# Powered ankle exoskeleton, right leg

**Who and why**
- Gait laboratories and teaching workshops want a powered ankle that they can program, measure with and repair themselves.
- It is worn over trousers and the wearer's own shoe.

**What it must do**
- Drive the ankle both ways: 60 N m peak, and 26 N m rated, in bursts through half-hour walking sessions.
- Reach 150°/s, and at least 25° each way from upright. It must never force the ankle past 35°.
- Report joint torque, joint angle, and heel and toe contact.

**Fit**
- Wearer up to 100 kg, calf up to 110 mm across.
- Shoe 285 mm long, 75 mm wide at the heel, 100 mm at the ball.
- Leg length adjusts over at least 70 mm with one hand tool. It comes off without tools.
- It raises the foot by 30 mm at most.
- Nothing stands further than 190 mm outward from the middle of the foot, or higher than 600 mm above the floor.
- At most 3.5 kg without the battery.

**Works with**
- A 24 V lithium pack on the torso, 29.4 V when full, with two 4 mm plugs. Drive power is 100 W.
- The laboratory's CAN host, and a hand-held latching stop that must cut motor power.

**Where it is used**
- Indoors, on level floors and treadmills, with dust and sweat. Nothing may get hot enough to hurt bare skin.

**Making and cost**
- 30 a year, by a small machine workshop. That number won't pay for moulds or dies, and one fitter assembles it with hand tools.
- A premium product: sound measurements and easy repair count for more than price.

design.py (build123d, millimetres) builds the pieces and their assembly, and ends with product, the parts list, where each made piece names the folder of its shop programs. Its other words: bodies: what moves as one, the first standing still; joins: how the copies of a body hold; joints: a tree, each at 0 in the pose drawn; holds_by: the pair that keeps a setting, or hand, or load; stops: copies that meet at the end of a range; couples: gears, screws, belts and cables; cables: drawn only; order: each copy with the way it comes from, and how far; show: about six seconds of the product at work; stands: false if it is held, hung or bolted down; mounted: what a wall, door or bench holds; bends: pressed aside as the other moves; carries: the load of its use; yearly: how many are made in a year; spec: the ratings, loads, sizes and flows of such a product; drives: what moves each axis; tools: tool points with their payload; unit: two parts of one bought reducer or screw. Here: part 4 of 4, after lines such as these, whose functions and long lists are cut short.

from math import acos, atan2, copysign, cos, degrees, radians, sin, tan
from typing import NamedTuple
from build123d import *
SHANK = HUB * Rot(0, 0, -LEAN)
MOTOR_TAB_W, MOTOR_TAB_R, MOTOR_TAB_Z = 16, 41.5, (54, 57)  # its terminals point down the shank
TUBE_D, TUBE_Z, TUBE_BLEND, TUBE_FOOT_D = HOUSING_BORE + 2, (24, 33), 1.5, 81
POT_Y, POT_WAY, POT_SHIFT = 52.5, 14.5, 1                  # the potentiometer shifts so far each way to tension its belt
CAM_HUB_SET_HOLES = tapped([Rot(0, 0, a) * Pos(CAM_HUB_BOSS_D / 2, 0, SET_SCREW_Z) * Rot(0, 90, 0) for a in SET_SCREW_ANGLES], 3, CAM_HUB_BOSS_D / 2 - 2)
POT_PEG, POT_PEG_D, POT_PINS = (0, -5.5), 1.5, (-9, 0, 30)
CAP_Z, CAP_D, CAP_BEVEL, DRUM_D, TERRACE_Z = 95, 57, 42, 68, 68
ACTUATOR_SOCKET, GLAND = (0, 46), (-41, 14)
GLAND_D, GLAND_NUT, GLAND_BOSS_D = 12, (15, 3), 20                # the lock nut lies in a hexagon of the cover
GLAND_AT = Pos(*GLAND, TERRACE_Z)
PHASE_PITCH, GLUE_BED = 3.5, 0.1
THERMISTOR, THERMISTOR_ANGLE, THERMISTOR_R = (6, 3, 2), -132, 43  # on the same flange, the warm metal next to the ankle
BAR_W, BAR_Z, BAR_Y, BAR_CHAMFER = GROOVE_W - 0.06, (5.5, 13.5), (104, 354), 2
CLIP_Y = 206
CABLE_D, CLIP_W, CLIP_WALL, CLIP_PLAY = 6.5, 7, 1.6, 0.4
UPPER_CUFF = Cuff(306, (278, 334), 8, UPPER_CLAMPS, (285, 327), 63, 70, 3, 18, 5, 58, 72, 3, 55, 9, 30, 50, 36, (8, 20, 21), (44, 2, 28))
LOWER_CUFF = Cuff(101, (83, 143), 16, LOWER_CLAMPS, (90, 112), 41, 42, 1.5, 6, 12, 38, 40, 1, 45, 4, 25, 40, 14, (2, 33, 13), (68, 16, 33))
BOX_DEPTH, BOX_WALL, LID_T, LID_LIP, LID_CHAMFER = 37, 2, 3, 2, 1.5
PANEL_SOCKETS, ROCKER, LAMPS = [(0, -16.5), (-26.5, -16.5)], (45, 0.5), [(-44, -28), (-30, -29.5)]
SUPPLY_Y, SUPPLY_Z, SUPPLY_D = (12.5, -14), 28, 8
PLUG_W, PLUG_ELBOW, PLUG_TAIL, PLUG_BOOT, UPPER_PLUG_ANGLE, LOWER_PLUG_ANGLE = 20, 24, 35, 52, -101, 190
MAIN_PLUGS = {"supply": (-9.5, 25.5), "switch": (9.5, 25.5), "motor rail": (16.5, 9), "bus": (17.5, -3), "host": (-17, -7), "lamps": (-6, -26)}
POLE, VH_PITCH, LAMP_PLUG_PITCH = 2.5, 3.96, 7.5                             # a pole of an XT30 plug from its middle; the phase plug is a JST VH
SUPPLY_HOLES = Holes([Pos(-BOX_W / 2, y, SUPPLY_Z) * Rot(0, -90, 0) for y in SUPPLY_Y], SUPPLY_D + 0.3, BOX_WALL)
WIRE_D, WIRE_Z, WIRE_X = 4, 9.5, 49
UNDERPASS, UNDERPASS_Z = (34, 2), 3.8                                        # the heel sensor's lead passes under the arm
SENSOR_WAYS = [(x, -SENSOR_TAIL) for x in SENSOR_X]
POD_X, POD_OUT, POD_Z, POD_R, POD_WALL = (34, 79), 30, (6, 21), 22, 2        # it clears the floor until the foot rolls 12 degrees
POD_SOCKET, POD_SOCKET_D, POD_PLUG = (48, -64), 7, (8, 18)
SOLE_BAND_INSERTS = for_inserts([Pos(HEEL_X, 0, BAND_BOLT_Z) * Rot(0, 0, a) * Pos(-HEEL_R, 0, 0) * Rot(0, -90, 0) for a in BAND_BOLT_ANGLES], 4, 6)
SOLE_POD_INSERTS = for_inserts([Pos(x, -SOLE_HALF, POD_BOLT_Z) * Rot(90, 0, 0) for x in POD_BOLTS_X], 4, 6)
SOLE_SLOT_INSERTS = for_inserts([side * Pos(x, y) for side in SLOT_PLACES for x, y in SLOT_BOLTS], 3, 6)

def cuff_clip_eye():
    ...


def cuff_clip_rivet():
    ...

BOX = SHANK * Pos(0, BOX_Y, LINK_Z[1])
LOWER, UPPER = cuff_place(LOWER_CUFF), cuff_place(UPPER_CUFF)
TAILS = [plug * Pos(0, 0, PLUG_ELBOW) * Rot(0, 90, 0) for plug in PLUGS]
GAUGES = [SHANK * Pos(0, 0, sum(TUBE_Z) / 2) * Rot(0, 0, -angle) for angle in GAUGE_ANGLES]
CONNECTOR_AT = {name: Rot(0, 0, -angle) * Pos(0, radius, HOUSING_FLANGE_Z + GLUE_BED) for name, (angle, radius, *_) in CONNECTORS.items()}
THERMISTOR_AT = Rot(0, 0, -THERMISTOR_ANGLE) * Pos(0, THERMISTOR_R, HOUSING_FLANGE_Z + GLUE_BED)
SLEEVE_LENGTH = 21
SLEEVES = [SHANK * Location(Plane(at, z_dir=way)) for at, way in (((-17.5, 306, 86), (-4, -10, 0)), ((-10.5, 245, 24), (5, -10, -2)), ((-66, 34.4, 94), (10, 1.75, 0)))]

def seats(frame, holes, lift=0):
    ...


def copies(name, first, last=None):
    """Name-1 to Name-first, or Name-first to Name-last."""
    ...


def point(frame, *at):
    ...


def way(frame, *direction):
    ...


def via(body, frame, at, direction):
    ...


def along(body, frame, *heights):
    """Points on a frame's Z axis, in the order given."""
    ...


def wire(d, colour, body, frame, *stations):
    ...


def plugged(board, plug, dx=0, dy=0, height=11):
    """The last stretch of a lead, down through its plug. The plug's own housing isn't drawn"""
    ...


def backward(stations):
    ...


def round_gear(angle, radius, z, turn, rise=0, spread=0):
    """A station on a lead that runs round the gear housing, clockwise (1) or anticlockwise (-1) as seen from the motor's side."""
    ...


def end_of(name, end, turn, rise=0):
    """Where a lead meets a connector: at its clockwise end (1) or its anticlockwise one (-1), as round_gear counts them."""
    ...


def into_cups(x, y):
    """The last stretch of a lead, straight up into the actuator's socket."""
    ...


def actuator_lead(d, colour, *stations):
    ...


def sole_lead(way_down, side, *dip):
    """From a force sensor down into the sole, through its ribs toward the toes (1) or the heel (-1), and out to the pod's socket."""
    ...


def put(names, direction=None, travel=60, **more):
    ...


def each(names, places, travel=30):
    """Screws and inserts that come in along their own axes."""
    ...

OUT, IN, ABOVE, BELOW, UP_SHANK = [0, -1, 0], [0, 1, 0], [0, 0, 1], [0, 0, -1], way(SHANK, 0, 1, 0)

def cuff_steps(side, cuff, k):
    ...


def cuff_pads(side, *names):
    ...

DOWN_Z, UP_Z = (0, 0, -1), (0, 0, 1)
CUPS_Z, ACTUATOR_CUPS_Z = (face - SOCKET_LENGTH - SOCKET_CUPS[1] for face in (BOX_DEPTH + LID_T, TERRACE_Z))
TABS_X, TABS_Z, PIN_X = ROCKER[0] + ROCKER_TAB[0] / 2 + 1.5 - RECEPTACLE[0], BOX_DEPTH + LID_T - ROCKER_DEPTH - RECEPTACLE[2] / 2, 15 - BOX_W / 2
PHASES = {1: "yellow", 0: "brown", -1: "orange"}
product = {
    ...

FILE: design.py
    # Rails
    #   24 V, 10 A peak: the wearer's lithium pack, through the red and the blue socket, a 12 A fuse and the rocker switch (main board).
    #     The pack has six or seven Li-ion cells in series, or eight of LiFePO4: 29.4 V at most.
    #   Motor rail, 24 V, 10 A peak: through the main board's relay and stop transistor in series to the drive board. The hand-held latching stop,
    #     plugged into the host socket with the CAN line, or the bus watchdog opens both, and disarms the bridge by the bus lead's halt line.
    #     A chopper and a 3 Ohm resistor hold the rail under 31.1 V. Stop and pack are carried by the wearer and aren't drawn.
    #   Logic, 24 V, 0.2 A: through a diode, so that a reversed pack starts nothing. It stays on after a stop, and reaches the drive board by the bus lead.
    #   5 V, 0.5 A and 3.3 V, 0.1 A: a converter and a regulator on each board. The drive board's feed the Hall sensors, potentiometer, bridge and foot sensors.
    #   12 V, 10 mA: a regulator on the drive board, for the gate drivers.
    # Loads and inputs
    #   Motor: three half bridges with a shunt in each phase (drive board), phase wires, front socket, main cable, actuator socket, phase connector. There is no holding brake.
    #     Comparators limit each phase to 11.3 A, which is 68 N m, and the rail to 32.6 V. They disarm the bridge when the ankle is about to pass 29 degrees
    #     or its signal is lost, at 110 C in the winding, 48 C on the housing and 85 C on the board; so do the halt line, the controller and its reset.
    #     Disarmed, the bridge brakes the rotor for 0.2 s, and then lets the winding float.
    #   Hall sensors, potentiometer and gauge bridge: each through its connector to the actuator socket, main cable and sensor lead; timer inputs, analogue input, amplifier.
    #   Thermistors: the winding's by the Hall connector, the housing's by the gauge connector; comparators and analogue inputs.
    #   Heel and toe sensors: sole leads, foot socket, foot cable, gland, main cable, sensor lead; analogue inputs.
    #   Lamps: logic on and motor rail on, from the main board.
    # The 2 mm wires are 1 mm2. The main cable has three cores of 0.75 mm2 in a screen of their own, a screened pair for the bridge, and twelve more of 0.08 mm2.
    "cables": [
        {"d": CABLE_D, "finish": "black rubber", "through": [  # main cable
            *along("top", TAILS[0], PLUG_TAIL, PLUG_BOOT), *along("top", SLEEVES[0], -SLEEVE_LENGTH / 2, SLEEVE_LENGTH / 2),
            via("top", SHANK, (-45, 267, 78), (-10, -8, -2)), via("top", SHANK, (-96, 239, 66), (-10, -2.5, -2.5)), via("top", SHANK, (-128, 253, 54), (-1, 10, -4)),
            via("top", SHANK, (-101, 280, 43), (10, 3.5, -2)), via("top", SHANK, (-44, 280, 33), (10, -3.5, -2)),
            *along("bar", SLEEVES[1], -SLEEVE_LENGTH / 2, SLEEVE_LENGTH / 2),
            *[via("bar", SHANK, (0, CLIP_Y + dy, BAR_Z[1] + (CABLE_D + CLIP_PLAY) / 2), (0, -1, 0)) for dy in (CLIP_W / 2, -CLIP_W / 2)],
            via("bar", SHANK, (-11, 176, 19), (-5, -10, 0)), via("bar", SHANK, (-23, 148, 9), (-2, -10, -6)),
            *along("bar", LOWER * cuff_clip_eye(), -CLIP_W / 2, CLIP_W / 2),
            via("shank", SHANK, (-72, 50, 16), (-6, -7, 7)), via("shank", SHANK, (-96, 27, 68), (0, -1, 10)),
            *along("shank", SLEEVES[2], -SLEEVE_LENGTH / 2, SLEEVE_LENGTH / 2), *along("shank", TAILS[1], PLUG_BOOT, PLUG_TAIL)]},
        {"d": 3.5, "finish": "black rubber", "through": [  # foot cable
            *along("shank", SHANK * GLAND_AT, -8, 22), via("shank", SHANK, (-37, 3, 102), (4, -10, 0)), via("shank", SHANK, (-17, -29, 98), (7, -6, -3)),
            via("foot", Location(), (30, -120, 37), (5, 9, 3)), via("foot", Location(), (46, -78, 50), (2, 10, 0)),
            via("foot", Pos(*POD_SOCKET, POD_Z[1]), (0, 0, POD_PLUG[1]), DOWN_Z)]},
        # In the actuator; the socket's leads are long enough to raise the cover and reach the connectors
        *[actuator_lead(2, colour, ((2.5 + k * PHASE_PITCH, 1.3 - MOTOR_TAB_R, MOTOR_TAB_Z[0]), DOWN_Z), ((2.5 + k * PHASE_PITCH, -42.5, 36), (0, -1, -10)),
                        end_of("Phase", 1, -1, k * PHASE_PITCH)) for k, colour in PHASES.items()],
        *[actuator_lead(2, colour, end_of("Phase", -1, -1, k * PHASE_PITCH), round_gear(114, 41.3, 25.5 + k * PHASE_PITCH, -1), round_gear(80, 46, 25.5 + k * PHASE_PITCH, -1),
                        round_gear(45, 46, 25.5 + k * PHASE_PITCH, -1), round_gear(17, 43.5, 26 + k * PHASE_PITCH, -1, 0.1),
                        ((0.5 + k * 3, 42.3, 39), UP_Z), *into_cups(0.5 + k * 3, -3.7)) for k, colour in PHASES.items()],
        actuator_lead(2, "grey", ((-5.5, 1.3 - MOTOR_TAB_R, MOTOR_TAB_Z[0]), DOWN_Z), ((-5.5, -42.5, 35), (0, -1, -10)), end_of("Hall", -1, 1)),
        actuator_lead(2, "grey", end_of("Hall", 1, 1), round_gear(-114, 41.3, 30, 1, 0.1), round_gear(-70, 42, 31, 1), round_gear(-30, 45.3, 31.5, 1, 0.1), *into_cups(-4.5, -1)),
        actuator_lead(1.6, "grey", round_gear(-135, TUBE_D / 2 + 1.2, 28.5, 1, 0, 0.3), round_gear(-112, 37, 26.5, 1, -0.1, 0.7), end_of("Gauge", -1, 1)),
        actuator_lead(1.2, "grey", (point(THERMISTOR_AT, THERMISTOR[0] / 2, 0, THERMISTOR[2] / 2), way(THERMISTOR_AT, 1, 0, 0)), round_gear(-114, 41.6, 21.5, 1),
                      end_of("Gauge", -1, 1, -3)),  # the thermistor's pair
        actuator_lead(1.6, "grey", end_of("Gauge", 1, 1), round_gear(-48, 45.5, 26, 1, 0.2), round_gear(-22, 48, 33, 1, 0.4), *into_cups(-3.2, 1.5)),
        actuator_lead(1.6, "grey", ((POT_PINS[0], POT_Y, POT_PINS[2]), (-1, 0, 0)), round_gear(-28, 50.3, 26, -1, -0.4, -0.1), end_of("Angle", 1, -1)),
        actuator_lead(1.6, "grey", end_of("Angle", -1, -1), round_gear(-62.5, 50, 29.5, 0, 1), round_gear(-55, 50.5, 35.5, 1), round_gear(-16, 52, 38, 1, 0.1), *into_cups(-1.5, 4.5)),
        actuator_lead(1.6, "grey", ((*GLAND, TERRACE_Z - 8), DOWN_Z), round_gear(-55, 46.5, 44, 1, -0.4), round_gear(-25, 49.5, 42, 1), round_gear(-9, 50, 41.5, 1), *into_cups(1, 2)),
        # In the sole
        sole_lead(SENSOR_WAYS[0], 1, (-26, WIRE_Z - 1), (-11, UNDERPASS_Z + 0.85), (11, UNDERPASS_Z + 0.85), (26, WIRE_Z - 1)), sole_lead(SENSOR_WAYS[1], -1),
        # In the box; the lid's leads are long enough to be unplugged with the lid raised
        wire(2, "red", "top", BOX, ((PIN_X, SUPPLY_Y[0], SUPPLY_Z), (1, 0, 0)), ((-35, 18.5, 28.5), (3, 10, 0)), *plugged("main", "supply", POLE)),
        wire(2, "blue", "top", BOX, ((PIN_X, SUPPLY_Y[1], SUPPLY_Z), (1, 0, 0)), ((-38.5, -7, 30), (0, 10, 2)), ((-38.5, 16, 32), (0, 1, 0)), *plugged("main", "supply", -POLE)),
        *[wire(2, "red", "top", BOX, ((TABS_X, ROCKER[1] + side * 3.5, TABS_Z), (-1, 0, 0)), ((16, 13 + side * 1.5, 32.5 + side), (-10, 6, 3)),
               ((-9 + side * POLE, 25.5, 29.5 - side * POLE), (-10, 1, -1)), *plugged("main", "switch", side * POLE)) for side in (1, -1)],
        *[wire(2, colour, "top", BOX, *backward(plugged("main", "motor rail", 0, side * POLE)), ((-3.5, 9 + side * POLE, 26.6), (1, 0, 0)),
               *plugged("drive", "motor rail", 0, side * POLE)) for side, colour in ((1, "red"), (-1, "blue"))],
        wire(1.8, "grey", "top", BOX, *backward(plugged("main", "bus", height=5)), ((-3.1, MAIN_PLUGS["bus"][1], 20), (1, 0, 0)), *plugged("drive", "bus", height=5)),
        *[wire(2, colour, "top", BOX, *backward(plugged("drive", "phases", k * VH_PITCH)), ((24 + k * VH_PITCH, 18, 27.5), (0, -1, 0)),
               ((23 + k * 3, 3, 18), (-2, -10, -4)), ((10.5, -16.5 - k * 3, 14.5), (-1, 0, 0)), ((3.2, -16.5 - k * 3, CUPS_Z), UP_Z)) for k, colour in PHASES.items()],
        wire(2.6, "grey", "top", BOX, *backward(plugged("drive", "sensors", height=5)), ((23, -27, 22.6), (-1, 0, 0)), ((7, -25.5, 13.8), (-10, 4, -1)), ((-2, -19, CUPS_Z), UP_Z)),
        wire(2, "grey", "top", BOX, ((*PANEL_SOCKETS[1], CUPS_Z), DOWN_Z), ((-26.5, -10, 15.5), (0, 1, 0)), ((-27.5, -3, 21.5), (-2, 1, 10)), ((-35, -4, 27.5), (-10, -3, 0)), *plugged("main", "host", height=5)),
        *[wire(1, colour, "top", BOX, ((x + leg, y, BOX_DEPTH - 5), DOWN_Z), ((lane + leg, -23, 23), (-side - 1, 10, -3)), ((lane + leg, -16, 21.5), (0, 1, 0)),
               ((lane + leg, -12.5, 18.3), DOWN_Z), ((lane + leg, -16, 15), (0, -1, 0)), ((lane + leg + 2, -21.5, 18.5), (3, -6, 4)), *plugged("main", "lamps", side * LAMP_PLUG_PITCH / 2 + leg, height=5))
          for (x, y), side, lane in zip(LAMPS, (-1, 1), (-43, -38)) for leg, colour in ((-1, "red"), (1, "black"))],
    ],
    "order": [
        put("Sole-1"),
        *each(copies("Sole insert", 4), SOLE_BAND_INSERTS.places + SOLE_POD_INSERTS.places, 15), *each(copies("Anchor insert", 4), SOLE_SLOT_INSERTS.places, 15),
        put(copies("Plate insert", 6), ABOVE, 15), {"group": "spine", "steps": [put("Foot plate-1"), put(copies("Foot dowel", 2), OUT, 15)]},
        put("@spine", ABOVE, 30), put(copies("Plate screw", 6), ABOVE, 20), put(copies("Force sensor", 2), ABOVE, 10), put("Insole-1", ABOVE, 20),
        {"group": "pod", "steps": [put("Sensor pod-1"), put("Foot socket-1", ABOVE, 20), put("Foot socket nut-1", path=[[0, 0, -7], [0, 25, 0]])]},
        put("@pod", OUT, 30), put(["Pod screw-1", "Pod front screw-1"], OUT, 40), put("Tread-1", BELOW, 20),
        {"group": "heel", "steps": [put("Heel band-1"), put("Heel lining-1", [1, 0, 0], 50)]},
        put("@heel", [-1, 0, 0], 60), *each(copies("Band screw", 2), SOLE_BAND_INSERTS.places, 15),
        put("Instep anchor-1", OUT, 20), put(copies("Anchor screw", 2), OUT, 20), put("Instep anchor-2", IN, 20), put(copies("Anchor screw", 3, 4), IN, 20),
        put("Instep strap-1", in_place="threaded"), put("Instep closure-1", [1, 0, 0], 70),
        {"group": "actuator", "steps": [
            put("Gear housing-1"), *each(copies("Strain gauge", 4), [place * Rot(-90, 0, 0) for place in GAUGES], 45), put(copies("Link dowel", 2), IN, 20),
            {"group": "hub", "steps": [put("Output hub-1"), put(["Bearing outer ring-1", "Bearing inner ring-1"], OUT, 30), put("Race disc-1", OUT, 20), put(copies("Disc screw", 6), OUT, 20)]},
            put("@hub", IN, 30), put("Retainer O-ring-1", IN, 30), put("Bearing retainer-1", IN, 30), put(copies("Retainer screw", 6), IN, 30), put("Lip seal-1", IN, 30),
            put("Flexspline-1", OUT, 30), put(copies("Cup screw", 9), OUT, 30),
            put("Circular spline-1", OUT, 20), put(copies("Ring screw", 12), OUT, 20), put("Flange O-ring-1", OUT, 20),
            {"group": "motor", "steps": [
                put(["Motor stator-1", "Motor rotor-1"]), put("Motor O-ring-1", IN, 30), put("Motor flange-1", IN, 30), put(copies("Motor screw", 3), IN, 30),
                {"group": "cam", "steps": [put("Wave generator-1"), put("Cam hub-1", OUT, 20), put(copies("Cam screw", 4), OUT, 20)]},
                put("@cam", IN, 30), *each(copies("Cam set screw", 2), seats(SHANK, CAM_HUB_SET_HOLES), 10)]},
            put("@motor", OUT, 30), put(copies("Flange screw", 6), OUT, 60),
            {"group": "link", "steps": [put("Lower link-1"), put(copies("Stop buffer", 2), OUT, 15), put("Lower liner-1", IN, 20), put(copies("Liner screw", 4), OUT, 20)]},
            put("@link", IN, 40), put(copies("Link screw", 4), IN, 30), put("Joint pulley-1", IN, 20),
            {"group": "angle sensor", "steps": [put("Potentiometer plate-1"), put(["Potentiometer-1", "Potentiometer shaft-1"], OUT, 30), put("Potentiometer nut-1", IN, 20),
                                                put("Sensor pulley-1", IN, 20), put("Pulley set screw-1", UP_SHANK, 15)]},
            put("@angle sensor", OUT, 40), put("Sensor belt-1", in_place="wound"), put(copies("Potentiometer screw", 2), OUT, 40),
            *[put(f"{name} connector-1", way(SHANK * place, 0, 1, 0), 20) for name, place in CONNECTOR_AT.items()], put("Housing thermistor-1", OUT, 30),
            {"group": "cover", "steps": [put("Motor cover-1"), put(copies("Cover insert", 4), IN, 15), put(["Socket-2", "Socket insert-2"], OUT, 30), put("Socket nut-3", IN, 60),
                                         put("Gland nut-1", path=[[0, GLAND_NUT[1], 0], [0, 10, 0], [4, 0, 0], [0, 50, 0]]), put("Gland-1", OUT, 30)]},
            put("@cover", OUT, 80), put(copies("Nose screw", 4), OUT, 20), put("Sensor cover-1", IN, 30), put(copies("Cover screw", 4), IN, 40), put("Hub dowel-1", IN, 20),
            {"group": "bracket", "steps": [put("Foot bracket-1"), put("Felt ring-1", OUT, 20)]},
            put("@bracket", IN, 30), put(copies("Bracket screw", 6), IN, 30)]},
        put("@actuator", OUT, 40), put("Clamp plate-1", OUT, 10), put(copies("Foot screw", 2), OUT, 30),
        {"group": "bar", "steps": [put("Slide bar-1"), put("Cable clip-1", OUT, 20), put(copies("Clip screw", 2), OUT, 20)]},
        put("@bar", UP_SHANK, 70),
        {"group": "lower cuff", "steps": [*cuff_steps("Lower", LOWER_CUFF, 1), put("Cuff clip-1", way(LOWER * cuff_clip_rivet().places[0], 0, 0, 1), 20),
                                          *each(["Clip rivet-1"], seats(LOWER, cuff_clip_rivet()), 15), put("Lower hook tape-1", UP_SHANK, 40), *cuff_pads("Lower", "calf", "shin")]},
        put("@lower cuff", IN, 30), put(copies("Clamp screw", 2), OUT, 30),
        {"group": "top", "steps": [
            put("Upper link-1"), put("Upper liner-1", IN, 20), put(copies("Liner screw", 5, 10), OUT, 20),
            {"group": "box", "steps": [put("Box-1"), put(copies("Lid insert", 4) + copies("Board insert", 8), OUT, 50)]},
            put("@box", OUT, 20), put(copies("Box screw", 2), OUT, 50),
            *each(["Plus socket-1", "Minus socket-1"], seats(BOX, SUPPLY_HOLES), 25), put(copies("Supply nut", 2), path=[[25 * v for v in way(BOX, 1, 0, 0)], [0, -30, 0]]),
            put("Main board-1", path=[[0, -1, 0], [6 * v for v in way(BOX, 1, 0, 0)], [0, -50, 0]]), put("Drive board-1", OUT, 50), put(copies("Board screw", 8), OUT, 50),
            {"group": "lid", "steps": [put("Box lid-1"), put(["Socket-1", "Socket insert-1"], OUT, 30), put(["Host socket-1", "Host insert-1"], OUT, 30), put(copies("Socket nut", 2), IN, 30),
                                       put("Rocker switch-1", OUT, 30), put(copies("Receptacle", 2), IN, 15), put(copies("Lamp", 2), IN, 15)]},
            put("@lid", OUT, 30), put(copies("Lid screw", 4), OUT, 20)]},
        put("@top", OUT, 30),
        {"group": "upper cuff", "steps": [*cuff_steps("Upper", UPPER_CUFF, 2), put(["Strap buckle-1", "Buckle lever-1"], along="Upper strap-1"),
                                          put("Buckle strap-1", in_place="threaded"), *cuff_pads("Upper", "calf", "flap", "shin")]},
        put("@upper cuff", IN, 30), put(copies("Clamp screw", 3, 4), OUT, 30), put("Pull cord-1", in_place="tied"),
        *[step for k in (1, 2) for step in ({"group": f"plug {k}", "steps": [put(f"Elbow plug-{k}"), put(f"Plug boot-{k}", way(TAILS[k - 1], 0, 0, 1), 20)]}, put(f"@plug {k}", OUT, 30))],
        put([*copies("Blue sleeve", 2), "White sleeve-1"], in_place="threaded"), put("Foot plug-1", ABOVE, 8),
    ],
    "show": [{"move": {"lower slide": -20, "upper slide": -15, "buckle": 70}, "seconds": 0.7}, {"move": {"lower slide": 0, "upper slide": 0, "buckle": 0}, "seconds": 0.7},
             {"move": {"ankle": -34}, "seconds": 1}, {"move": {"ankle": 10}, "seconds": 1.2}, {"move": {"ankle": -40}, "seconds": 0.8},
             {"move": {"ankle": 14}, "seconds": 1.2}, {"move": {"ankle": 0}, "seconds": 0.5}],
    "carries": [{"on": ["Insole-1"], "newtons": 1000}],
    "stands": False, "mounted": ["Tread-1"],
    # The mass is an estimate, without the pack that the wearer carries.
    "spec": {"grams": 2700, "volts": 24, "watts": 100, "loads": [{"joint": "ankle", "newton_metres": 60}]},
}
